We sell 3-inch FPV quadcopters as bare frame kits to pilots, who fit their own motors, electronics and battery and do their own repairs.
We need a new frame kit with propeller guards, and we will also stock its spares.

1. Motor axes 150 mm apart on the diagonal, for 3-inch (76.2 mm) propellers. The blades stay at least 2 mm clear of the frame.
2. Motors of 14 and 15 size, up to 18 g, each pulling up to 5 N. They fix with four M2 screws on circles from 9 to 12 mm, and a shaft clip under 5 mm across stands less than 2 mm proud of their base.
3. Guards ahead and at the sides, removable for open-air flying. A 20 N knock from the side must not push them into the blades.
4. Room for a board stack up to 32 mm square and 13 mm high, and for a video transmitter 30 mm square. Both have 20 × 20 mm M2 patterns. Nothing under the boards may short them.
5. A camera 19 mm wide, held by M2 screws, tilting from 0 to 60 degrees by hand.
6. A strapped battery of up to 150 g, at least 30 mm thick, which loads the frame with 9 N in hard turns. It must not slip or rest on screw heads.
7. When a crash breaks one motor's support, the pilot replaces it with hand tools, leaving the boards and the other supports in place.
8. Complete kit, guards and screws included: 100 g at most.
9. With guards on and battery off, it fits a case pocket of 250 × 220 × 45 mm.
10. Flown indoors, and outdoors in dry weather.
11. 5,000 kits a year, at a middle price: spares must be cheap enough that pilots repair rather than replace.
12. The maker is a small sheet-routing and turning shop. It stocks no carbon-fibre sheet, and there is money for two moulds at most.

**Design reasoning**

**Loads the frame must take**

The kit has no drives of its own, so the buyer's parts set the loads: 5 N upward at each motor, 9 N from the battery, and a 20 N knock on a guard. Crashes exceed all of these, so the arms must be easy to replace.

**Where four propellers fit round a camera**

A 19 mm camera with a plate and a pillar on each side makes the body 28.6 mm wide. That settles the motor angle. I measure it from the cross axis.

| Choice | Taken | Alternative | Why it loses |
|---|---|---|---|
| Motor angle | 38°: motors 118 mm apart across, 92 mm fore and aft | 45° | Blades clear the body by 53.0 − 38.1 − 14.3 = 0.6 mm |
| | | 30° | Motors 75 mm apart fore and aft; 76.2 mm propellers collide |
| Motor supports | Four separate arms | One cross-shaped plate | One broken arm means stripping the frame |
| Battery | On top | Between the decks | 22 mm for boards plus 30 mm for the pack exceeds 45 mm |
| Guards | One shape, symmetric about the arm | Left and right shapes | With the battery pad, that makes three moulds |
| Sheet | Phenolic laminate | Glass-epoxy | See below |

At 38° the blades clear the body by 59.1 − 38.1 − 14.3 = 6.7 mm and each other by 16 mm.

**An arm that slides out alone**

The arms lie between two 2 mm decks. The bottom plate runs forward under the camera; the clamp plate runs back under the transmitter. Two M2 screws per arm rise through the bottom plate and the arm into press nuts in the clamp plate, so nobody has to hold a nut under the boards.

The board stack's screws have their heads below the clamp plate, where the arms lie. Each arm root is forked, 4.1 mm wide, round one 3.8 mm head. The fork opens inward, so the arm slides straight out once its own two screws are gone. The four roots meet at the middle planes with 0.1 mm play and brace each other against side knocks.

Thrust acts 49.6 mm from the outer screw, and the inner screw lies 11.6 mm further in along the arm. The inner screw therefore carries 5 × 49.6 / 11.6 = 21 N, which is little beside the proof load of an M2 screw, about 1,200 N in class 8.8.

**Choosing the sheet without carbon**

Each kit has nine routed pieces, or 45,000 a year. Phenolic laminate cuts cleanly, weighs about 1.4 g/cm³ and insulates. Glass-epoxy is about 2.5 times as stiff but heavier. In 3 mm it would only match the stiffness and mass of 4 mm phenolic (20 × 27 against 8 × 64), and its glass wears cutters. In 4 mm it would make the arms 2.5 times as stiff for about 6 g more, still within the mass limit. For now I give that up for cheaper spares.

The arm is 4 mm thick, with a neck 6.9 mm wide under the propeller.

- Stress at the outer screw hole: 5 N × 49.6 mm / (9.5 × 4² / 6 mm³) = 10 MPa, or at most 30 MPa with the hole's notch effect, against roughly 100 MPa.
- Tip movement over the 45.7 mm overhang, taking 7.5 mm width and 8 GPa: 5 × 45.7³ / (3 × 8,000 × 40) = 0.5 mm.
- That is 10 N/mm. With 23 g of motor and guard on the tip, the arm rings near 105 Hz.

The arm is strong enough for thrust but soft. This is the main price of the sheet.

**Boards, camera and battery**

Twenty-two millimetres lie clear between the clamp plate and the top plate. Nylon nuts 5 mm tall hold the lowest board 3 mm above the arm screws' tips and leave 17 mm for the 13 mm stack. The motor wires run along the arms and in between the decks.

The camera bay starts one deck lower, which gives it 28 mm. A sharp-cornered 19 × 19 mm body, pivoted at its middle, needs its diagonal of 19 × √2 = 26.9 mm to turn; in a 26 mm bay it would touch the decks from about 30° to nearly 60°. Two side plates stand 20 mm apart, tabbed into the bottom plate and the top plate, and 0.5 mm nylon shims close the gap to 19 mm. The camera pivots on one screw while a second runs in a 60° slot.

The 1.5 mm top plate carries the battery. Six screws hold it, and two hip posts support it between them. The posts enter it with spigots, so no screw head lies under the pad. The pad is 3 mm thick with grooves 0.5 mm deep, so even its groove floors lie 0.5 mm above the 2 mm screw heads. Strap and battery lead pass through windows shared by plate and pad.

**A guard that is also the foot**

The case allows a rim up to 110 − 46.2 = 63.8 mm from the motor axis. I take 50.5 mm. The rim's bead then lies 47.5 − 38.1 = 9.4 mm outside the blades, which is room to give in a knock.

To cover straight ahead and straight sideways on every arm, a symmetric guard must reach 55° to each side of the arm; this one spans about 135° in all. Its hub sits under the arm and is held by the four screws that fix the motor, so the guard needs no fixings of its own. M2 × 10 screws pass 3.7 mm of hub and 4 mm of arm and enter the motor by 2.3 mm. Without guards they would go 6 mm in, so the pilot must then use the motor's own M2 × 6 screws. The hubs are 6 mm high and keep the screw heads under the bottom plate 2 mm off the ground.

**What each piece is made of**

| Piece | Material | Process | What it asks of the shape |
|---|---|---|---|
| Arms, two each of two hands | Phenolic laminate, 4 mm | Drilled, routed | Rounded inner corners |
| Bottom plate, clamp plate | Phenolic laminate, 2 mm | Drilled, routed | Rounded inner corners; relieved tab slots in the bottom plate |
| Top plate, side plates | Phenolic laminate, 1.5 mm | Drilled, routed | Relieved corners at slots and tabs |
| Standoffs, hip posts | Aluminium 6061-T6 | Turned, tapped, anodised | Round, worked from the ends |
| Battery pad | EPDM rubber | Press moulded | Flat back for adhesive film |
| Guard | Polycarbonate | Injection moulded | Draft, no undercuts |

Screws, press nuts, stack nuts and shims are bought.

**Building and repairing it**

1. Press the nuts into the clamp plate; fit the stack screws with their nuts, and the hip posts.
2. Turn it over, lay on the first arm and the bottom plate, and start that arm's screws.
3. Slide in the other arms, start their screws, then tighten all eight crosswise.
4. Add standoffs, side plates with shims, top plate and pad.
5. The buyer fits the guards with the motors. Until then they are loose.

Deck and arm screws have thread lock. The motor screws have a nylon patch instead, because liquid lock cracks polycarbonate.

**Check against the brief**

| Need | Verdict |
|---|---|
| 1 Diagonal, blade clearance | Met: 150 mm; 6.7 mm at the body |
| 2 Motors | Met: slots for 9 to 12 mm circles, recess 5 mm across and 2 mm deep for the clip |
| 3 Guards, 20 N knock | To be tested: estimated to move up to 4.8 mm and leave about 4.6 mm |
| 4 Boards | Stack: met, with 17 mm of height for 13 mm, 18.2 − 16 = 2.2 mm from a 32 mm board to the hip posts, and 3 mm from it down to the screw tips. Transmitter: met, as it clears the hip posts by 38 − 15 − 21.8 = 1.2 mm. With its holes 1 mm further forward it would clear them by only 0.2 mm, which play in the M2 holes can use up |
| 5 Camera | To be tested: the slot gives 60°, and the pivot sits 13.9 mm above the lower deck, so the camera's corners pass it by 13.9 − 26.9 / 2 = 0.45 mm, and the top plate by slightly more |
| 6 Battery | Rests 1 mm above the screw heads; grip to be tested. Load met: 9 N amid the top plate's longest span, 44.5 mm, with about 18 mm of width left beside the windows, makes 9 × 44.5 / 4 / (18 × 1.5² / 6) = 15 MPa, against roughly 100 MPa |
| 7 Repair | Met: two arm screws and four motor screws; a wire tie beside a front arm must be cut first, and the other arms' screws eased if the spare is thicker than they are |
| 8 Mass, 100 g | Met by estimate: about 89 g, over my own budget of 77 g because of guards and hardware |
| 9 Case | Met: 219 × 193 × 38.5 mm |
| 10 Dry weather | Met; cut phenolic edges take up water, so not for rain |
| 11 Price | Not costed; the prices of the kit and of each spare have to be worked out before release |
| 12 Shop | Met: two moulds, no carbon |

Weak spots:

- The arms are soft for hard flying, and by the stress above they should break near 5 × 100 / 10 = 50 N, or sooner from the notch at the hole. This stays open: the client has yet to be asked whether stiffer arms of 4 mm glass-epoxy are worth their price.
- The guards are for bumps. Their spokes should start to yield near 27 N, and the rim should reach the blades before 39 N.
- The clip recess is on one face only, so spares come in two hands.

design.py (build123d, millimetres) builds the pieces and their assembly, and ends with product, the parts list, where each made piece names the folder of its shop programs. Its other words: bodies: what moves as one, the first standing still; joins: how the copies of a body hold; joints: a tree, each at 0 in the pose drawn; order: each copy with the way it comes from, and how far; hosted: borne by the machine named in part_of; part_of: the larger machine; carries: the load of its use; yearly: how many are made in a year; spec: the ratings, loads, sizes and flows of such a product.

FILE: design.py
"""3-inch FPV quadcopter frame, 150 mm, with four propeller guards. X to the right, Y to the nose, Z up."""

from math import cos, isclose, radians, sin, tan

from build123d import *


# Outlines are lists of corners (x, y, radius). A symmetric one gives its right half, from front to rear.

# ---- Rotor axes
WHEELBASE = 150
DIAGONAL_ANGLE = 38  # from the cross axis
ARM_ANGLE = 35
MOTOR_X = WHEELBASE / 2 * cos(radians(DIAGONAL_ANGLE))
MOTOR_Y = WHEELBASE / 2 * sin(radians(DIAGONAL_ANGLE))
MOTOR_THRUST, BATTERY_LOAD, GUARD_KNOCK = 5, 9, 20  # N: a 1507 motor at full power, a 150 g pack at 6 g, a bump against a wall

# ---- Materials and sheets
LAMINATE = "phenolic laminate"
ALUMINIUM, GUARD_PLASTIC, PAD_RUBBER = "aluminium 6061-T6", "PC", "rubber EPDM"
ARM_T = 4
DECK_T = 2
TOP_T = 1.5
SIDE_T = 1.5
PAD_T = 3  # even the tread's floor lies above the screw heads, so that the battery doesn't ride on them

# ---- M2 fasteners: ISO 4762 cap screws, ISO 7046 countersunk screws, flanged button screws, nylon stack nuts, knurled press nuts
M2, M2_PITCH, M2_TAP_DRILL, M2_CLEARANCE = 2, 0.4, 1.6, 2.2
HEAD_D, HEAD_H, HEAD_CLEARANCE = 3.8, 2, 4.5
KEY_AF, KEY_DEPTH = 1.5, 1.1
CSK_D, CSK_LAND, CSK_SUNK = 3.8, 0.3, 0.1  # the head lies below the face on which the arm bears
CSK_SEAT_D = CSK_D + 2 * (CSK_LAND + CSK_SUNK)
RECESS_SPAN, RECESS_W, RECESS_DEPTH = 1.9, 0.5, 1
FLANGE_D, FLANGE_T = 5, 0.5  # the motor screws' flanges bridge the guard's slots: 14 MPa on the plastic at 0.07 N m
BUTTON_D, BUTTON_TOP_D, BUTTON_H, BUTTON_R = 3.5, 2, 1.3, 2
BUTTON_KEY_AF, BUTTON_KEY_DEPTH = 1.3, 0.8
NUT_D, NUT_H = 4, 5  # the nuts hold the stack screws and carry the lowest board, 3 above the arm screws' tips
PRESS_NUT_D, PRESS_NUT_H = 5.5, 1.5
PRESS_SHANK_D, PRESS_SHANK_L, PRESS_HOLE_D = 3.75, 1.5, 3.7  # the hidden shank is knurled, and its teeth bite the plate
LEAD_IN = 0.3
EDGE_BREAK = 0.2
DECK_SCREW_L, ARM_SCREW_L, STACK_SCREW_L, MOTOR_SCREW_L = 6, 10, 20, 10

# ---- Standoffs
STANDOFF_D = 3.6  # a 19 mm camera tilts between the nose pair
SHORT_STANDOFF_L = 22  # the long ones then make a 28 mm bay, in which a 19 mm camera's diagonal of 26.9 can turn
LONG_STANDOFF_L = SHORT_STANDOFF_L + DECK_T + ARM_T
STANDOFF_THREAD_L, STANDOFF_DRILL_L = 5.6, 7
DRILL_POINT = 118
SPIGOT_D, SPIGOT_L = 2, 1.4  # a hip post's shoulder carries the battery deck and this locates it: no screw lies under the pad

# ---- Places on the decks (right side)
STANDOFF_X = 11.5
NOSE_STANDOFF = (STANDOFF_X, 56.5)
BAY_STANDOFF = (STANDOFF_X, 24.5)
HIP_POST = (15, -20)  # between a 32 mm board on the stack and a 30 mm transmitter
TAIL_STANDOFF = (STANDOFF_X, -59.5)
OUTER_ARM_SCREW = (19, 17)
INNER_ARM_SCREW = (14.5, 3.2)
STACK_PITCH = 20  # 20 x 20 mm M2 board pattern
STACK_SCREW = (STACK_PITCH / 2, STACK_PITCH / 2)
TRANSMITTER_Y = -38  # middle of the second 20 x 20 mm pattern: a 30 mm board clears the hip posts by 1.2
TIE_HOLE = (18, 8.6)  # a tie for the motor wires passes here, through a notch in the arm

# ---- Arm: the motor axis is its origin, X points outward
MOTOR_CIRCLES = (9, 12)  # M2 bolt circles of 14xx and 15xx motors
MOTOR_SLOT_R = sum(MOTOR_CIRCLES) / 4
MOTOR_SLOT_TRAVEL = (MOTOR_CIRCLES[1] - MOTOR_CIRCLES[0]) / 2
MOTOR_SLOT_ANGLE = 45
MOTOR_SCREW_R = MOTOR_CIRCLES[1] / 2  # the guards' screws stand ready for the motors
CLIP_RECESS_D = 5
CLIP_RECESS_DEPTH = 2
TIP_SLOT_X, TIP_SLOT_L, TIP_SLOT_W = 8.2, 3.2, 2.6
ARM_BLADE = [(12.6, 2, 2.5), (7, 7.2, 7), (0.3, 7.1, 9), (-5.2, 9.5, 3.5), (-14.5, 3.3, 20), (-33, 3.8, 120)]
ROOT_GAP = 0.05  # the roots brace each other across the frame's middle planes, with twice this play
ARM_ROOT = [  # of the front right arm, in the frame's coordinates
    (19, 24, 30), (6.5, 15.2, 10), (ROOT_GAP, 10.7, 1), (ROOT_GAP, 9, 1), (11, ROOT_GAP, 1), (17.5, ROOT_GAP, 1),
    (17.5, 5.5, 2), (15.8, 9.8, 1.5), (20.3, 10.2, 3), (26, 15.4, 30)]
FORK_L, FORK_W, FORK_R = 10, 4.1, 1  # the root forks round the stack screw's head, its pilot: an arm slides in and out alone

# ---- Bottom plate: under the arms, and on to the nose
SHOULDER = [(19.5, 23, 3), (23, 18, 5), (22, 11.5, 10), (18.2, 4.2, 16)]
DECK_END = [(0, 13.2, 14), (7, 15.2, 15)]
BODY_HALF_W = 14.3
BOTTOM_NOSE = [(0, 59.6, 50), (BODY_HALF_W, 59.4, 3), (BODY_HALF_W, 28, 8)]
BOTTOM_NOSE_WINDOW = [(0, 53.5, 4), (5.6, 48.8, 2), (0, 30.5, 1.5)]
BOTTOM_BAY_WINDOW = [(0, 29, 2), (8.6, 13.2, 1.2)]
BOTTOM_MIDDLE_WINDOW = [(0, 9, 2), (11, 0, 2), (0, -9, 2)]  # under the gap between the arms' roots

# ---- Clamp plate: over the arms, and on to the tail
TAIL = [(BODY_HALF_W, -62.7, 3), (7.8, -63.6, 1.5), (0, -54.4, 4.5)]
CLAMP_HIP = [(19.4, -25.4, 10), (BODY_HALF_W, -32.5, 12)]
LEAD_WINDOW = [(0, -13.6, 6), (6.3, -18.5, 3), (5.2, -24, 2), (0, -25.2, 10)]
CLAMP_SIDE_WINDOW = [(3.2, -34, 1.2), (11.3, -30, 1.2), (11.3, -44, 1.2)]
CLAMP_TAIL_WINDOW = [(0, -36, 1.5), (7.4, -53, 1.5)]

# ---- Top plate
TOP_NOSE = [(0, 46.8, 7), (6.9, 49.6, 7), (8.3, 60, 3), (BODY_HALF_W, 60, 3), (BODY_HALF_W, 28, 40), (15.8, 19.5, 10)]
TOP_FLANK = [(17.9, 14.3, 6), (15.4, 2, 30), (16.4, -8, 20), (20.3, -16.4, 4), (BODY_HALF_W, -29.6, 20)]
NOSE_WINDOW = [(0, 41.7, 15), (8, 43.2, 2.5), (3.7, 33.2, 20), (0, 27.7, 1.8)]
SHOULDER_WINDOW = [(3.4, 20.6, 1), (10.1, 15.2, 2), (5.7, 5.9, 1), (3.4, 5.9, 1)]
WAIST_WINDOW = [(10.1, 6.2, 1.2), (10.5, -8.5, 20), (13.9, -16.8, 2), (10.6, -22.5, 1), (3.6, -12.6, 6), (3.6, -1, 5)]
SHIELD_WINDOW = [(0, -17.2, 4), (4.9, -20.8, 3), (3.6, -28.6, 20), (0, -37.8, 1.6)]
TAIL_WINDOW = [(9.5, -32.3, 1.1), (9.9, -52.4, 1.8), (6.6, -52.6, 1.8), (3.3, -47.6, 5), (4.2, -39.5, 6)]

# ---- Camera side plates: a 20 mm bay, which two shims close to a 19 mm micro camera
CAMERA_BAY_W, CAMERA_W = 20, 19
SHIM_D, SHIM_BORE = 6, 2.7  # the pivot screws clamp the camera's flanks to them, which keeps its tilt
SHIM_T = (CAMERA_BAY_W - CAMERA_W) / 2
SIDE_X = (CAMERA_BAY_W + SIDE_T) / 2
SIDE_Y = (NOSE_STANDOFF[1] + BAY_STANDOFF[1]) / 2
TAB_PITCH, TAB_SLOT_L, TAB_PLAY = 18, 5, 0.2
TAB_SLOT_W = SIDE_T + TAB_PLAY
TAB_SLOT_X = (CAMERA_BAY_W + TAB_SLOT_W) / 2  # the camera's screws draw the plates against the slots' inner walls
TAB_SLOTS = [(x, SIDE_Y + y / 2) for x in (TAB_SLOT_X, -TAB_SLOT_X) for y in (TAB_PITCH, -TAB_PITCH)]
RELIEF_R = 0.5
SIDE_L, SIDE_WAIST, SIDE_WAIST_R, SIDE_CORNER_R = 27, 1.5, 20, 0.5
SIDE_H = LONG_STANDOFF_L - TAB_PLAY
CAMERA_PIVOT = 8.5  # ahead of the plate's middle
TILT_SLOT_R, CAMERA_TILT = 6, 60  # for the camera's second screw
SIDE_WINDOW = [(7, 9.5, 1.2), (-9.5, 9.5, 1.2), (-8.5, 0, 15), (-9.5, -9.5, 1.2), (-1, -9.5, 1.2), (-1, 3, 4)]

# ---- Battery pad
PAD_MARGIN = 0.25  # its windows stand back from those of the top plate
PAD_NOSE = [(0, 27.9, 12), (4.5, 26.5, 4), (10.5, 21.3, 4), (15, 21.3, 3)]
PAD_TAIL = [(BODY_HALF_W, -56.8, 1), (9.4, -56.8, 2), (7.6, -60.4, 1), (4.6, -59.5, 1), (0, -54.1, 4.5)]
TREAD_PITCH, TREAD_DEPTH, TREAD_ANGLE, TREAD_REACH = 1.75, 0.5, 45, 55

# ---- Guard: the motor axis is its origin, X points outward
HUB_R = 10
HUB_T, HUB_BORE = 3.7, 4
CUP_R, CUP_DEPTH, CUP_CORNER_R = 9, 2.3, 0.3  # the hub is a cup, open downward, that takes the screw heads
HUB_H = HUB_T + CUP_DEPTH
DIMPLE_X, DIMPLE_D = 7, 1.6
DIMPLE_DEPTH = 0.5
GUARD_R = 50.5
RIM_H, BAND_H = 22, 4.5  # the rim's top lies about level with the blades
GUARD_H = HUB_H + RIM_H
BEAD_R, NECK_R = 1.5, 1
FLAT_R, FLAT_BEND = 13.5, 8  # the spokes rise from here
SPOKE_RISE, RIM_LEAN = 22, 18
KNEE_R = 3
GUARD_WALL, RIM_WALL = 1.5, 2  # of spokes and rib, and of the rim
ROOT_R, ROOT_RUN, ROOT_BLEND = 12, 17, 2  # between these radii the spokes thin out from the hub's height to that wall
WEB_W = 1.4  # a web under each spoke makes it a tee, and keeps the rim off the blades in a knock
WEB_FOOT_R, WEB_KNEE_DEPTH = 17, 5  # the web leaves the floor at this radius, and is so deep at the knee
SPOKE_W, INNER_SPOKE_W = 3, 2.3  # at the floor; the draft widens them upward
SPOKE_APEX, SPOKE_ANGLE = -4, 58  # where the outer spokes' middle lines meet, and their slant
FLARE_Z, FLARE_ANGLE = 18, 18  # from this height the rim's ends lean out
RIB_R, RIB_W = 24, 2.1
WINDOW_R, BAND_CORNER_R, HUB_BLEND_R = 1.3, 2.5, 5
DRAFT, FINE_DRAFT = 1, 0.5  # the finer one on webs and in holes

# ---- Heights above the floor, on which the guards' hubs stand
ARM_Z = HUB_H
BOTTOM_Z = ARM_Z - DECK_T
CLAMP_Z = ARM_Z + ARM_T
DECK_Z = CLAMP_Z + DECK_T
TOP_Z = DECK_Z + SHORT_STANDOFF_L
PAD_Z = TOP_Z + TOP_T
CAMERA_Z = ARM_Z + SIDE_H / 2


def across(points):
    """The same points on the other side of the centre line."""
    return [(-x, *rest) for x, *rest in points]


def aft(points):
    """The same points on the other side of the cross axis, in reverse order."""
    return [(x, -y, *rest) for x, y, *rest in reversed(points)]


def pairs(*points):
    return [*points, *across(points)]


def fours(*points):
    return pairs(*points, *aft(points))


def symmetric(half):
    return half + across([corner for corner in reversed(half) if corner[0]])


def polar(length, angle, start=(0, 0)):
    return (start[0] + length * cos(radians(angle)), start[1] + length * sin(radians(angle)))


def on_arm(point):
    """A point of the frame, in the front right arm's own coordinates."""
    local = Vector(point[0] - MOTOR_X, point[1] - MOTOR_Y).rotate(Axis.Z, -ARM_ANGLE)
    return (local.X, local.Y, *point[2:])


def rounded(corners):
    """The face inside an outline, each corner rounded to its radius."""
    with BuildSketch() as shape:
        with BuildLine():
            FilletPolyline([corner[:2] for corner in corners], radius=[corner[2] for corner in corners], close=True)
        make_face()
    face = shape.face()
    return face if face.normal_at().Z > 0 else -face


def motor_slots():
    with BuildSketch() as slots:
        with PolarLocations(MOTOR_SLOT_R, 4, start_angle=MOTOR_SLOT_ANGLE):
            SlotCenterToCenter(MOTOR_SLOT_TRAVEL, M2_CLEARANCE)
    return slots.sketch


def tab_slots():
    """Four slots for the side plates' tabs, relieved so that square corners go in."""
    with BuildSketch() as slots:
        with Locations(*TAB_SLOTS):
            Rectangle(TAB_SLOT_W, TAB_SLOT_L)
            with GridLocations(TAB_SLOT_W, TAB_SLOT_L - 2 * RELIEF_R, 2, 2):
                Circle(RELIEF_R)
    return slots.sketch


def strap_windows():
    """The seven windows that the top plate and the pad share."""
    sides = [SHOULDER_WINDOW, WAIST_WINDOW, TAIL_WINDOW]
    return [rounded(corners) for corners in (symmetric(SHIELD_WINDOW), *sides, *map(across, sides))]


def make_arm_a():
    """Front right and rear left arm."""
    head_x, head_y = on_arm(STACK_SCREW)
    with BuildPart() as arm:
        with BuildSketch() as plan:
            add(rounded(ARM_BLADE + [on_arm(corner) for corner in ARM_ROOT] + aft(ARM_BLADE)))
            with Locations((head_x - FORK_L / 2, head_y)):
                SlotCenterToCenter(FORK_L, FORK_W, mode=Mode.SUBTRACT)
            fillet(plan.vertices(Select.LAST).sort_by(Axis.X)[:2], FORK_R)
            add(motor_slots(), mode=Mode.SUBTRACT)
            with Locations((TIP_SLOT_X, 0)):
                SlotOverall(TIP_SLOT_L, TIP_SLOT_W, rotation=90, mode=Mode.SUBTRACT)
        extrude(amount=ARM_T)
        with Locations(*map(on_arm, (OUTER_ARM_SCREW, INNER_ARM_SCREW))):
            Hole(M2_CLEARANCE / 2)
        with Locations((0, 0, ARM_T)):
            Hole(CLIP_RECESS_D / 2, CLIP_RECESS_DEPTH)
    return arm.part


def make_arm_b():
    """Front left and rear right arm."""
    with BuildPart() as arm:
        mirror(make_arm_a(), about=Plane.XZ)
    return arm.part


def make_bottom_plate():
    with BuildPart() as plate:
        with BuildSketch():
            add(rounded(symmetric(BOTTOM_NOSE + SHOULDER + aft(SHOULDER) + aft(DECK_END))))
            for window in (BOTTOM_NOSE_WINDOW, BOTTOM_BAY_WINDOW, BOTTOM_MIDDLE_WINDOW):
                add(rounded(symmetric(window)), mode=Mode.SUBTRACT)
            add(tab_slots(), mode=Mode.SUBTRACT)
        extrude(amount=DECK_T)
        with Locations(*pairs(NOSE_STANDOFF, BAY_STANDOFF), *fours(OUTER_ARM_SCREW, INNER_ARM_SCREW)):
            Hole(M2_CLEARANCE / 2)
        with Locations(*fours(STACK_SCREW)):  # the stack screws and their key pass here
            Hole(HEAD_CLEARANCE / 2)
    return plate.part


def make_clamp_plate():
    with BuildPart() as plate:
        with BuildSketch():
            add(rounded(symmetric(DECK_END + SHOULDER + aft(SHOULDER[1:]) + CLAMP_HIP + TAIL)))
            for window in (symmetric(LEAD_WINDOW), symmetric(CLAMP_TAIL_WINDOW), CLAMP_SIDE_WINDOW, across(CLAMP_SIDE_WINDOW)):
                add(rounded(window), mode=Mode.SUBTRACT)
        extrude(amount=DECK_T)
        with Locations(*pairs(TAIL_STANDOFF, TIE_HOLE)):
            Hole(M2_CLEARANCE / 2)
        with Locations(*inverted(pairs(HIP_POST), 0)):
            CounterSinkHole(M2_CLEARANCE / 2, CSK_SEAT_D / 2, counter_sink_angle=90)
        with Locations((0, 0), (0, TRANSMITTER_Y)), GridLocations(STACK_PITCH, STACK_PITCH, 2, 2):
            Hole(M2_CLEARANCE / 2)
        with Locations(*fours(OUTER_ARM_SCREW, INNER_ARM_SCREW)):
            Hole(PRESS_HOLE_D / 2)
    return plate.part


def make_top_plate():
    with BuildPart() as plate:
        with BuildSketch():
            add(rounded(symmetric(TOP_NOSE + TOP_FLANK + TAIL)))
            add([rounded(symmetric(NOSE_WINDOW)), *strap_windows()], mode=Mode.SUBTRACT)
            add(tab_slots(), mode=Mode.SUBTRACT)
        extrude(amount=TOP_T)
        with Locations(*pairs(NOSE_STANDOFF, BAY_STANDOFF, HIP_POST, TAIL_STANDOFF)):
            Hole(M2_CLEARANCE / 2)
    return plate.part


def make_side_plate():
    """Lies flat: X runs to the nose and Y upward."""
    tab_l = TAB_SLOT_L - TAB_PLAY
    end = [(SIDE_L / 2, SIDE_H / 2, SIDE_CORNER_R), (SIDE_L / 2 - SIDE_WAIST, 0, SIDE_WAIST_R), (SIDE_L / 2, -SIDE_H / 2, SIDE_CORNER_R)]
    with BuildPart() as plate:
        with BuildSketch():
            add(rounded(symmetric(end)))
            with GridLocations(TAB_PITCH, SIDE_H, 2, 2):
                RectangleRounded(tab_l, 2 * TOP_T, SIDE_CORNER_R)
                with GridLocations(tab_l + 2 * RELIEF_R, 0, 2, 1):
                    Circle(RELIEF_R, mode=Mode.SUBTRACT)
            add(rounded(SIDE_WINDOW), mode=Mode.SUBTRACT)
            SlotArc(CenterArc((CAMERA_PIVOT, 0), TILT_SLOT_R, 180, CAMERA_TILT, mode=Mode.PRIVATE), M2_CLEARANCE, mode=Mode.SUBTRACT)
        extrude(amount=SIDE_T)
        with Locations((CAMERA_PIVOT, 0)):
            Hole(M2_CLEARANCE / 2)
    return plate.part


def make_camera_shim():
    with BuildPart() as shim:
        with BuildSketch():
            Circle(SHIM_D / 2)
            Circle(SHIM_BORE / 2, mode=Mode.SUBTRACT)
        extrude(amount=SHIM_T)
    return shim.part


def make_battery_pad():
    grooves = 2 * round(TREAD_REACH / TREAD_PITCH)
    with BuildPart() as pad:
        with BuildSketch():
            add(rounded(symmetric(PAD_NOSE + TOP_FLANK + PAD_TAIL)))
            for window in strap_windows():
                offset(window, amount=PAD_MARGIN, mode=Mode.SUBTRACT)
        extrude(amount=PAD_T)
        for slant in (TREAD_ANGLE, -TREAD_ANGLE):  # two sets of vee grooves leave the diamond tread
            with BuildSketch(Plane.XZ.rotated((0, 0, slant))):
                with Locations((0, PAD_T)), GridLocations(TREAD_PITCH, 0, grooves, 1):
                    RegularPolygon(TREAD_DEPTH, 4)
            extrude(amount=TREAD_REACH, both=True, mode=Mode.SUBTRACT)
    return pad.part


def guard_face_line():
    """The guard's upper face in a radial section: the hub, the rising spoke, the knee, and where the leaning rim meets its bead."""
    bead = (GUARD_R - BEAD_R, GUARD_H - BEAD_R)
    lip = polar(BEAD_R, 180 - RIM_LEAN, bead)
    rise, lean = tan(radians(SPOKE_RISE)), tan(radians(RIM_LEAN))
    knee_r = (lip[0] - lean * (lip[1] - HUB_H + rise * FLAT_R)) / (1 - lean * rise)
    return [(0, HUB_H), (FLAT_R, HUB_H), (knee_r, HUB_H + rise * (knee_r - FLAT_R)), lip], bead


def under_knee(depth):
    """The corner that lies so far under both the spoke's and the rim's upper face."""
    half_knee = (90 - RIM_LEAN - SPOKE_RISE) / 2
    return polar(depth / cos(radians(half_knee)), -RIM_LEAN - half_knee, guard_face_line()[0][2])


def guard_section():
    """Half of the bowl from which hub, spokes, rib and rim are cut."""
    upper, bead = guard_face_line()
    neck = polar((BEAD_R**2 - (RIM_WALL - BEAD_R) ** 2) ** 0.5, -90 - RIM_LEAN, polar(RIM_WALL - BEAD_R, -RIM_LEAN, bead))
    root = polar(ROOT_RUN - FLAT_R, SPOKE_RISE, polar(GUARD_WALL, SPOKE_RISE - 90, upper[1]))
    with BuildSketch() as section:
        with BuildLine():
            FilletPolyline(upper, radius=[FLAT_BEND, KNEE_R])
            ThreePointArc(upper[-1], polar(BEAD_R, 45, bead), neck)
            FilletPolyline(neck, under_knee(GUARD_WALL), root, (ROOT_R, 0), (0, 0), radius=[KNEE_R + GUARD_WALL, FLAT_BEND, ROOT_BLEND])
            Line((0, 0), upper[0])
        make_face()
        fillet(section.vertices().sort_by_distance(neck)[0], NECK_R)
    return section.sketch


def guard_webs():
    """The three webs: deep from the hub to the knee, and running out under the bead."""
    bead, start_r = guard_face_line()[1], (CUP_R + HUB_R) / 2
    with BuildPart() as webs:
        with BuildSketch():
            with Locations((SPOKE_APEX, 0)), PolarLocations(HUB_R + GUARD_R / 2, 3, -SPOKE_ANGLE, 2 * SPOKE_ANGLE, endpoint=True):
                Rectangle(GUARD_R, WEB_W)
        extrude(amount=GUARD_H, taper=-FINE_DRAFT)
        with BuildSketch(Plane.XZ.rotated((0, 0, 180))):
            with BuildLine():
                FilletPolyline(bead, under_knee(WEB_KNEE_DEPTH), (WEB_FOOT_R, 0), (start_r, 0), radius=[KNEE_R + WEB_KNEE_DEPTH, FLAT_BEND + HUB_H])
                Polyline((start_r, 0), (start_r, HUB_T), (FLAT_R, HUB_H - GUARD_WALL / 2), under_knee(GUARD_WALL * 3 / 4), bead)
            make_face()
        revolve(axis=Axis.Z, mode=Mode.INTERSECT)
    return webs.part


def spoke_edge(side, along):
    """A point on the left outer spoke's outer (side 1) or inner (side -1) edge."""
    return polar(along, SPOKE_ANGLE, polar(side * SPOKE_W / 2, SPOKE_ANGLE + 90, (SPOKE_APEX, 0)))


def guard_plan():
    """The hub, and the fan between the outer spokes' far edges."""
    end = spoke_edge(1, GUARD_R + HUB_R)
    half = [spoke_edge(1, HUB_R / 2), end, (GUARD_R + HUB_R, end[1])]
    with BuildSketch() as plan:
        Polygon(*reversed(half + aft(half)), align=None)
        Circle(HUB_R)
        fillet(plan.vertices().filter_by(lambda v: SPOKE_W < abs(v.Y) <= HUB_R), HUB_BLEND_R)
    return plan.sketch


def guard_window(inner_r, outer_r, middle_w):
    """The opening between the middle spoke and the left one, between two radii."""
    with BuildSketch() as window:
        Polygon((SPOKE_APEX, middle_w / 2), (2 * GUARD_R, middle_w / 2), spoke_edge(-1, 2 * GUARD_R), spoke_edge(-1, 0), align=None)
        Circle(outer_r, mode=Mode.INTERSECT)
        Circle(inner_r, mode=Mode.SUBTRACT)
        fillet(window.vertices(), WINDOW_R)
    return window.sketch


def make_guard():
    band_z, blank_h = GUARD_H - BAND_H, GUARD_H + BEAD_R
    with BuildPart() as guard:
        extrude(guard_plan(), amount=blank_h)
        draft(guard.faces().filter_by(Plane.XY, reverse=True), Plane.XY, -DRAFT)
        with BuildSketch(Plane((*spoke_edge(1, HUB_R), 0), x_dir=polar(1, SPOKE_ANGLE + 90), z_dir=polar(1, SPOKE_ANGLE))):
            Polygon((0, FLARE_Z), ((blank_h - FLARE_Z) * tan(radians(FLARE_ANGLE)), blank_h), (0, blank_h), align=None)
        flare = extrude(amount=GUARD_R)
        mirror(flare, about=Plane.XZ)
        with BuildSketch(Plane.XZ.rotated((0, 0, 180))):
            add(guard_section())
        revolve(axis=Axis.Z, mode=Mode.INTERSECT)
        with BuildSketch():
            add(guard_window(HUB_R, RIB_R - RIB_W / 2, INNER_SPOKE_W))
            add(guard_window(RIB_R + RIB_W / 2, GUARD_R + HUB_R, SPOKE_W))
            mirror(about=Plane.XZ)
        extrude(amount=band_z, taper=DRAFT, mode=Mode.SUBTRACT)
        fillet(guard.edges().filter_by(GeomType.LINE).filter_by(lambda edge: isclose(edge.center().Z, band_z)), BAND_CORNER_R)
        add(guard_webs())
        with BuildSketch():
            Circle(CUP_R)
        extrude(amount=CUP_DEPTH, taper=DRAFT, mode=Mode.SUBTRACT)
        fillet(guard.faces().filter_by(Plane.XY).sort_by_distance((0, 0, CUP_DEPTH))[0].edges(), CUP_CORNER_R)
        with BuildSketch(Plane.XY.offset(HUB_H)):
            add(motor_slots())
            Circle(HUB_BORE / 2)
        extrude(amount=-HUB_H, taper=-FINE_DRAFT, mode=Mode.SUBTRACT)
        with Locations((DIMPLE_X, 0, HUB_H)):
            Hole(DIMPLE_D / 2, DIMPLE_DEPTH)
    return guard.part


def tapped_hole():
    """Half the section of a blind M2 hole that runs along Y."""
    point = M2_TAP_DRILL / 2 / tan(radians(DRILL_POINT / 2))
    with BuildSketch() as section:
        Polygon((0, 0), (M2 / 2 + EDGE_BREAK, 0), (M2 / 2, EDGE_BREAK), (M2 / 2, STANDOFF_THREAD_L), (M2_TAP_DRILL / 2, STANDOFF_THREAD_L),
                (M2_TAP_DRILL / 2, STANDOFF_DRILL_L), (0, STANDOFF_DRILL_L + point), align=None)
    return section.sketch


def standoff(length):
    """A round pillar, tapped M2 at both ends."""
    with BuildPart() as pillar:
        Cylinder(STANDOFF_D / 2, length, align=(Align.CENTER, Align.CENTER, Align.MIN))
        chamfer(pillar.edges().filter_by(GeomType.CIRCLE), EDGE_BREAK)
        for end in (Plane.XZ, Plane((0, 0, length), x_dir=(1, 0, 0), z_dir=(0, 1, 0))):
            with BuildSketch(end):
                add(tapped_hole())
            revolve(axis=Axis.Z, mode=Mode.SUBTRACT)
    return pillar.part


def make_long_standoff():
    return standoff(LONG_STANDOFF_L)


def make_short_standoff():
    return standoff(SHORT_STANDOFF_L)


def make_hip_post():
    with BuildPart() as post:
        Cylinder(STANDOFF_D / 2, SHORT_STANDOFF_L, align=(Align.CENTER, Align.CENTER, Align.MIN))
        chamfer(post.edges().filter_by(GeomType.CIRCLE), EDGE_BREAK)
        with Locations((0, 0, SHORT_STANDOFF_L)):
            Cylinder(SPIGOT_D / 2, SPIGOT_L, align=(Align.CENTER, Align.CENTER, Align.MIN))
        chamfer(post.edges().sort_by(Axis.Z)[-1], LEAD_IN)
        with BuildSketch(Plane.XZ):
            add(tapped_hole())
        revolve(axis=Axis.Z, mode=Mode.SUBTRACT)
    return post.part


def cap_screw(length):
    with BuildPart() as screw:
        Cylinder(HEAD_D / 2, HEAD_H, align=(Align.CENTER, Align.CENTER, Align.MIN))
        fillet(screw.edges().sort_by(Axis.Z)[-1], EDGE_BREAK)
        Cylinder(M2 / 2, length, align=(Align.CENTER, Align.CENTER, Align.MAX))
        chamfer(screw.edges().sort_by(Axis.Z)[0], EDGE_BREAK)
        with BuildSketch(Plane.XY.offset(HEAD_H)):
            RegularPolygon(KEY_AF / 2, 6, major_radius=False)
        extrude(amount=-KEY_DEPTH, mode=Mode.SUBTRACT)
    return screw.part


def make_deck_screw():
    return cap_screw(DECK_SCREW_L)


def make_arm_screw():
    return cap_screw(ARM_SCREW_L)


def make_stack_screw():
    return cap_screw(STACK_SCREW_L)


def make_motor_screw():
    with BuildPart() as screw:
        with BuildSketch(Plane.XZ):
            with BuildLine():
                Polyline((BUTTON_TOP_D / 2, BUTTON_H), (0, BUTTON_H), (0, 0), (FLANGE_D / 2, 0), (FLANGE_D / 2, FLANGE_T), (BUTTON_D / 2, FLANGE_T))
                RadiusArc((BUTTON_TOP_D / 2, BUTTON_H), (BUTTON_D / 2, FLANGE_T), BUTTON_R)
            make_face()
        revolve(axis=Axis.Z)
        Cylinder(M2 / 2, MOTOR_SCREW_L, align=(Align.CENTER, Align.CENTER, Align.MAX))
        chamfer(screw.edges().sort_by(Axis.Z)[0], EDGE_BREAK)
        with BuildSketch(Plane.XY.offset(BUTTON_H)):
            RegularPolygon(BUTTON_KEY_AF / 2, 6, major_radius=False)
        extrude(amount=-BUTTON_KEY_DEPTH, mode=Mode.SUBTRACT)
    return screw.part


def make_countersunk_screw():
    with BuildPart() as screw:
        with BuildSketch(Plane.XZ):
            Polygon((0, 0), (0, -DECK_SCREW_L), (M2 / 2 - EDGE_BREAK, -DECK_SCREW_L), (M2 / 2, EDGE_BREAK - DECK_SCREW_L),
                    (M2 / 2, (M2 - CSK_D) / 2 - CSK_LAND), (CSK_D / 2, -CSK_LAND), (CSK_D / 2, 0), align=None)
        revolve(axis=Axis.Z)
        with BuildSketch():
            Rectangle(RECESS_SPAN, RECESS_W)
            Rectangle(RECESS_W, RECESS_SPAN)
        extrude(amount=-RECESS_DEPTH, mode=Mode.SUBTRACT)
    return screw.part


def make_stack_nut():
    with BuildPart() as nut:
        Cylinder(NUT_D / 2, NUT_H, align=(Align.CENTER, Align.CENTER, Align.MIN))
        Hole(M2 / 2)
        chamfer(nut.edges().filter_by(GeomType.CIRCLE), EDGE_BREAK)
    return nut.part


def make_press_nut():
    with BuildPart() as nut:
        Cylinder(PRESS_NUT_D / 2, PRESS_NUT_H, align=(Align.CENTER, Align.CENTER, Align.MIN))
        Cylinder(PRESS_SHANK_D / 2, PRESS_SHANK_L, align=(Align.CENTER, Align.CENTER, Align.MAX))
        Hole(M2 / 2)
        rims = nut.edges().filter_by(GeomType.CIRCLE).group_by(Axis.Z)
        chamfer(rims[0] + rims[-1], LEAD_IN)
    return nut.part


def stations(height, *corners):
    """Places on the motor axes, each turned along its arm."""
    turn = {(1, 1): ARM_ANGLE, (-1, 1): 180 - ARM_ANGLE, (-1, -1): 180 + ARM_ANGLE, (1, -1): -ARM_ANGLE}
    return [Location((x * MOTOR_X, y * MOTOR_Y, height), turn[x, y]) for x, y in corners or turn]


def upright(points, height):
    return [Location((x, y, height)) for x, y in points]


def inverted(points, height):
    return [Location((x, y, height), (180, 0, 0)) for x, y in points]


def copies(name, first, last=None):
    """Names of the copies 1 to first, or first to last."""
    return [f"{name}-{number}" for number in (range(first, last + 1) if last else range(1, first + 1))]


def slid_in(arm, corner, first_screw):
    """Two steps: an arm slides along itself between the decks until its fork stops on the stack screw, and gets its own screws."""
    x, y = polar(1, ARM_ANGLE)
    return [{"put": [arm], "from": [corner[0] * x, corner[1] * y, 0], "travel": 35},
            {"put": copies("Arm screw", first_screw, first_screw + 1), "from": DOWN, "travel": 15}]


UP, DOWN = [0, 0, 1], [0, 0, -1]
A_CORNERS, B_CORNERS = [(1, 1), (-1, -1)], [(-1, 1), (1, -1)]
FRONT_STANDOFFS = pairs(NOSE_STANDOFF, BAY_STANDOFF)
REAR_STANDOFFS = pairs(TAIL_STANDOFF)
ARM_SCREWS = fours(OUTER_ARM_SCREW, INNER_ARM_SCREW)
MOTOR_SCREWS = [polar(MOTOR_SCREW_R, MOTOR_SLOT_ANGLE + 90 * k) for k in range(4)]

if __name__ == "__main__":
    arm_a, arm_b, guard, side_plate = make_arm_a(), make_arm_b(), make_guard(), make_side_plate()
    long_standoff, short_standoff, hip_post, camera_shim = make_long_standoff(), make_short_standoff(), make_hip_post(), make_camera_shim()
    deck_screw, arm_screw, stack_screw, motor_screw = make_deck_screw(), make_arm_screw(), make_stack_screw(), make_motor_screw()
    countersunk_screw, stack_nut, press_nut = make_countersunk_screw(), make_stack_nut(), make_press_nut()
    assembly = Compound(children=[
        Location((0, 0, BOTTOM_Z)) * make_bottom_plate(),  # Bottom plate-1
        *[place * arm_a for place in stations(ARM_Z, *A_CORNERS)],  # Arm A
        *[place * arm_b for place in stations(ARM_Z, *B_CORNERS)],  # Arm B
        Location((0, 0, CLAMP_Z)) * make_clamp_plate(),  # Clamp plate-1
        *[place * press_nut for place in upright(ARM_SCREWS, DECK_Z)],  # Press nut
        *[place * arm_screw for place in inverted(ARM_SCREWS, BOTTOM_Z)],  # Arm screw
        *[place * stack_screw for place in inverted(fours(STACK_SCREW), CLAMP_Z)],  # Stack screw
        *[place * stack_nut for place in upright(fours(STACK_SCREW), DECK_Z)],  # Stack nut
        *[place * long_standoff for place in upright(FRONT_STANDOFFS, ARM_Z)],  # Long standoff
        *[place * short_standoff for place in upright(REAR_STANDOFFS, DECK_Z)],  # Short standoff
        *[place * hip_post for place in upright(pairs(HIP_POST), DECK_Z)],  # Hip post
        *[place * countersunk_screw for place in inverted(pairs(HIP_POST), CLAMP_Z + CSK_SUNK)],  # Countersunk screw
        *[place * deck_screw for place in inverted(FRONT_STANDOFFS, BOTTOM_Z) + inverted(REAR_STANDOFFS, CLAMP_Z)],  # Deck screw
        *[Plane.YZ.location * Location((SIDE_Y, CAMERA_Z, x - SIDE_T / 2)) * side_plate for x in (SIDE_X, -SIDE_X)],  # Side plate
        *[Plane.YZ.location * Location((SIDE_Y + CAMERA_PIVOT, CAMERA_Z, x)) * camera_shim for x in (CAMERA_W / 2, -CAMERA_BAY_W / 2)],  # Camera shim
        Location((0, 0, TOP_Z)) * make_top_plate(),  # Top plate-1
        *[place * deck_screw for place in upright(FRONT_STANDOFFS + REAR_STANDOFFS, PAD_Z)],  # Deck screw
        Location((0, 0, PAD_Z)) * make_battery_pad(),  # Battery pad-1
        *[place * guard for place in stations(0)],  # Guard
        *[place * slot * motor_screw for place in stations(CUP_DEPTH) for slot in inverted(MOTOR_SCREWS, 0)],  # Motor screw
    ])

CARBON = {"material": LAMINATE, "finish": "#55565a plastic"}
ALLOY = {"material": ALUMINIUM, "finish": "black anodised"}

product = {
    "name": "3-inch FPV quadcopter frame",
    "yearly": 5000,
    "part_of": "3-inch FPV quadcopter",
    "pieces": {
        "Bottom plate": {"folder": "bottom_plate", **CARBON},
        "Arm A": {"folder": "arm_a", **CARBON},
        "Arm B": {"folder": "arm_b", **CARBON},
        "Clamp plate": {"folder": "clamp_plate", **CARBON},
        "Side plate": {"folder": "side_plate", **CARBON},
        "Top plate": {"folder": "top_plate", **CARBON},
        "Long standoff": {"folder": "long_standoff", **ALLOY},
        "Short standoff": {"folder": "short_standoff", **ALLOY},
        "Hip post": {"folder": "hip_post", **ALLOY},
        "Battery pad": {"folder": "battery_pad", "material": PAD_RUBBER, "finish": "#454b57 rubber"},
        "Guard": {"folder": "guard", "material": GUARD_PLASTIC, "finish": "black plastic"},
        "Deck screw": {"bought": f"ISO4762 M2x{DECK_SCREW_L} with thread lock", "finish": "blackened steel"},
        "Arm screw": {"bought": f"ISO4762 M2x{ARM_SCREW_L} with thread lock", "finish": "blackened steel"},
        "Stack nut": {
            "bought": f"round threaded spacer M2 x {NUT_H}, outside {NUT_D}, nylon", "material": "PA6", "finish": "black plastic",
            "threads": [{"male": False, "d": M2, "pitch": M2_PITCH, "from": [0, 0, 0], "to": [0, 0, NUT_H]}]},
        "Camera shim": {"bought": f"self-adhesive plastic washer {SHIM_BORE} x {SHIM_D} x {SHIM_T}, nylon", "material": "PA6", "finish": "black plastic"},
        # 2.3 of it goes into the buyer's motor, and only that clamps the guard; liquid lock would crack the guard.
        # Flown without guards, a motor takes the M2 x 6 screws that come with it.
        "Motor screw": {
            "bought": f"flanged button head socket motor screw M2x{MOTOR_SCREW_L}, flange {FLANGE_D}, with nylon locking patch",
            "material": "steel", "finish": "zinc steel", "hosted": True,
            "threads": [{"male": True, "d": M2, "pitch": M2_PITCH, "from": [0, 0, 0], "to": [0, 0, -MOTOR_SCREW_L]}]},
        "Stack screw": {  # its nut runs down to 2 from the head, where ISO 4762 leaves a plain shank
            "bought": f"socket cap screw M2x{STACK_SCREW_L}, threaded to the head, class 12.9", "material": "steel", "finish": "blackened steel",
            "threads": [{"male": True, "d": M2, "pitch": M2_PITCH, "from": [0, 0, 0], "to": [0, 0, -STACK_SCREW_L]}]},
        "Countersunk screw": {
            "bought": f"ISO 7046 countersunk screw M2x{DECK_SCREW_L}, cross recess, with thread lock", "material": "steel", "finish": "blackened steel",
            "threads": [{"male": True, "d": M2, "pitch": M2_PITCH, "from": [0, 0, -RECESS_DEPTH], "to": [0, 0, -DECK_SCREW_L]}]},
        "Press nut": {
            "bought": f"knurled press nut M2, {PRESS_NUT_D} flange, for a {PRESS_HOLE_D} hole", "material": "steel", "finish": "blackened steel",
            "threads": [{"male": False, "d": M2, "pitch": M2_PITCH, "from": [0, 0, -PRESS_SHANK_L], "to": [0, 0, PRESS_NUT_H]}]},
    },
    "bodies": {"frame": ["Bottom plate-1"]},
    "joins": [
        *[[nut, "Clamp plate-1", "press"] for nut in copies("Press nut", 8)],
        *[[shim, plate, "glue"] for shim, plate in zip(copies("Camera shim", 2), copies("Side plate", 2))],
        ["Battery pad-1", "Top plate-1", "glue"],  # a self-adhesive film, laminated to the pad's back after moulding
    ],
    "joints": [],
    "order": [
        {"put": ["Clamp plate-1"]},
        {"put": copies("Press nut", 8), "from": UP, "travel": 10},
        {"put": copies("Stack screw", 4), "from": DOWN, "travel": 25},
        {"put": copies("Stack nut", 4), "from": UP, "travel": 22},
        {"put": copies("Hip post", 2), "from": UP, "travel": 25},
        {"put": copies("Countersunk screw", 2), "from": DOWN, "travel": 12},
        # The deck now lies on its back. One gripper holds the first arm on it until that arm's screws are in;
        # all arm screws stay half a turn loose until the fourth arm is home, and are then tightened crosswise.
        {"put": ["Arm A-1"], "from": DOWN, "travel": 20},
        {"put": ["Bottom plate-1"], "from": DOWN, "travel": 20},
        {"put": copies("Arm screw", 2), "from": DOWN, "travel": 15},
        *slid_in("Arm A-2", A_CORNERS[1], 7),
        *slid_in("Arm B-1", B_CORNERS[0], 5),
        *slid_in("Arm B-2", B_CORNERS[1], 3),
        *[step for number, pillar in enumerate(copies("Long standoff", 4) + copies("Short standoff", 2), 1)
          for step in ({"put": [pillar], "from": UP, "travel": 30}, {"put": [f"Deck screw-{number}"], "from": DOWN, "travel": 15})],
        *[step for number, side in ((1, 1), (2, -1)) for step in (
            {"group": f"camera cheek {number}", "steps": [
                {"put": [f"Side plate-{number}"]},
                {"put": [f"Camera shim-{number}"], "from": [-side, 0, 0], "travel": 5}]},
            {"put": [f"@camera cheek {number}"], "from": UP, "travel": 35})],
        {"put": ["Top plate-1"], "from": UP, "travel": 30},  # it comes off with the pad on, by its six screws
        {"put": copies("Deck screw", 7, 12), "from": UP, "travel": 12},
        {"put": ["Battery pad-1"], "from": UP, "travel": 10},
        {"put": copies("Guard", 4), "from": DOWN, "travel": 30},  # the buyer fits guards and screws with the motors; until then they are loose
        {"put": copies("Motor screw", 16), "from": DOWN, "travel": 15},
    ],
    # The kit is sold without motors, boards, camera and battery: it has no drives, rails or cables, and no joint that moves.
    "carries": [{"on": ["Battery pad-1"], "newtons": BATTERY_LOAD}],  # the buyer's strap holds the pack, and in flight the motors carry it
    "spec": {
        "grams": 77,
        "mates": [["Clamp plate-1", f"holes {STACK_PITCH}"]],
        "loads": [
            *[{"on": arm, "newtons": MOTOR_THRUST, "way": UP, "at": list(place.position)}
              for arm, place in zip(copies("Arm A", 2) + copies("Arm B", 2), stations(CLAMP_Z, *A_CORNERS, *B_CORNERS))],
            {"on": "Guard-1", "newtons": GUARD_KNOCK, "way": [*polar(-1, ARM_ANGLE), 0],
             "at": [*polar(GUARD_R, ARM_ANGLE, (MOTOR_X, MOTOR_Y)), GUARD_H - BEAD_R]}],
    },
}
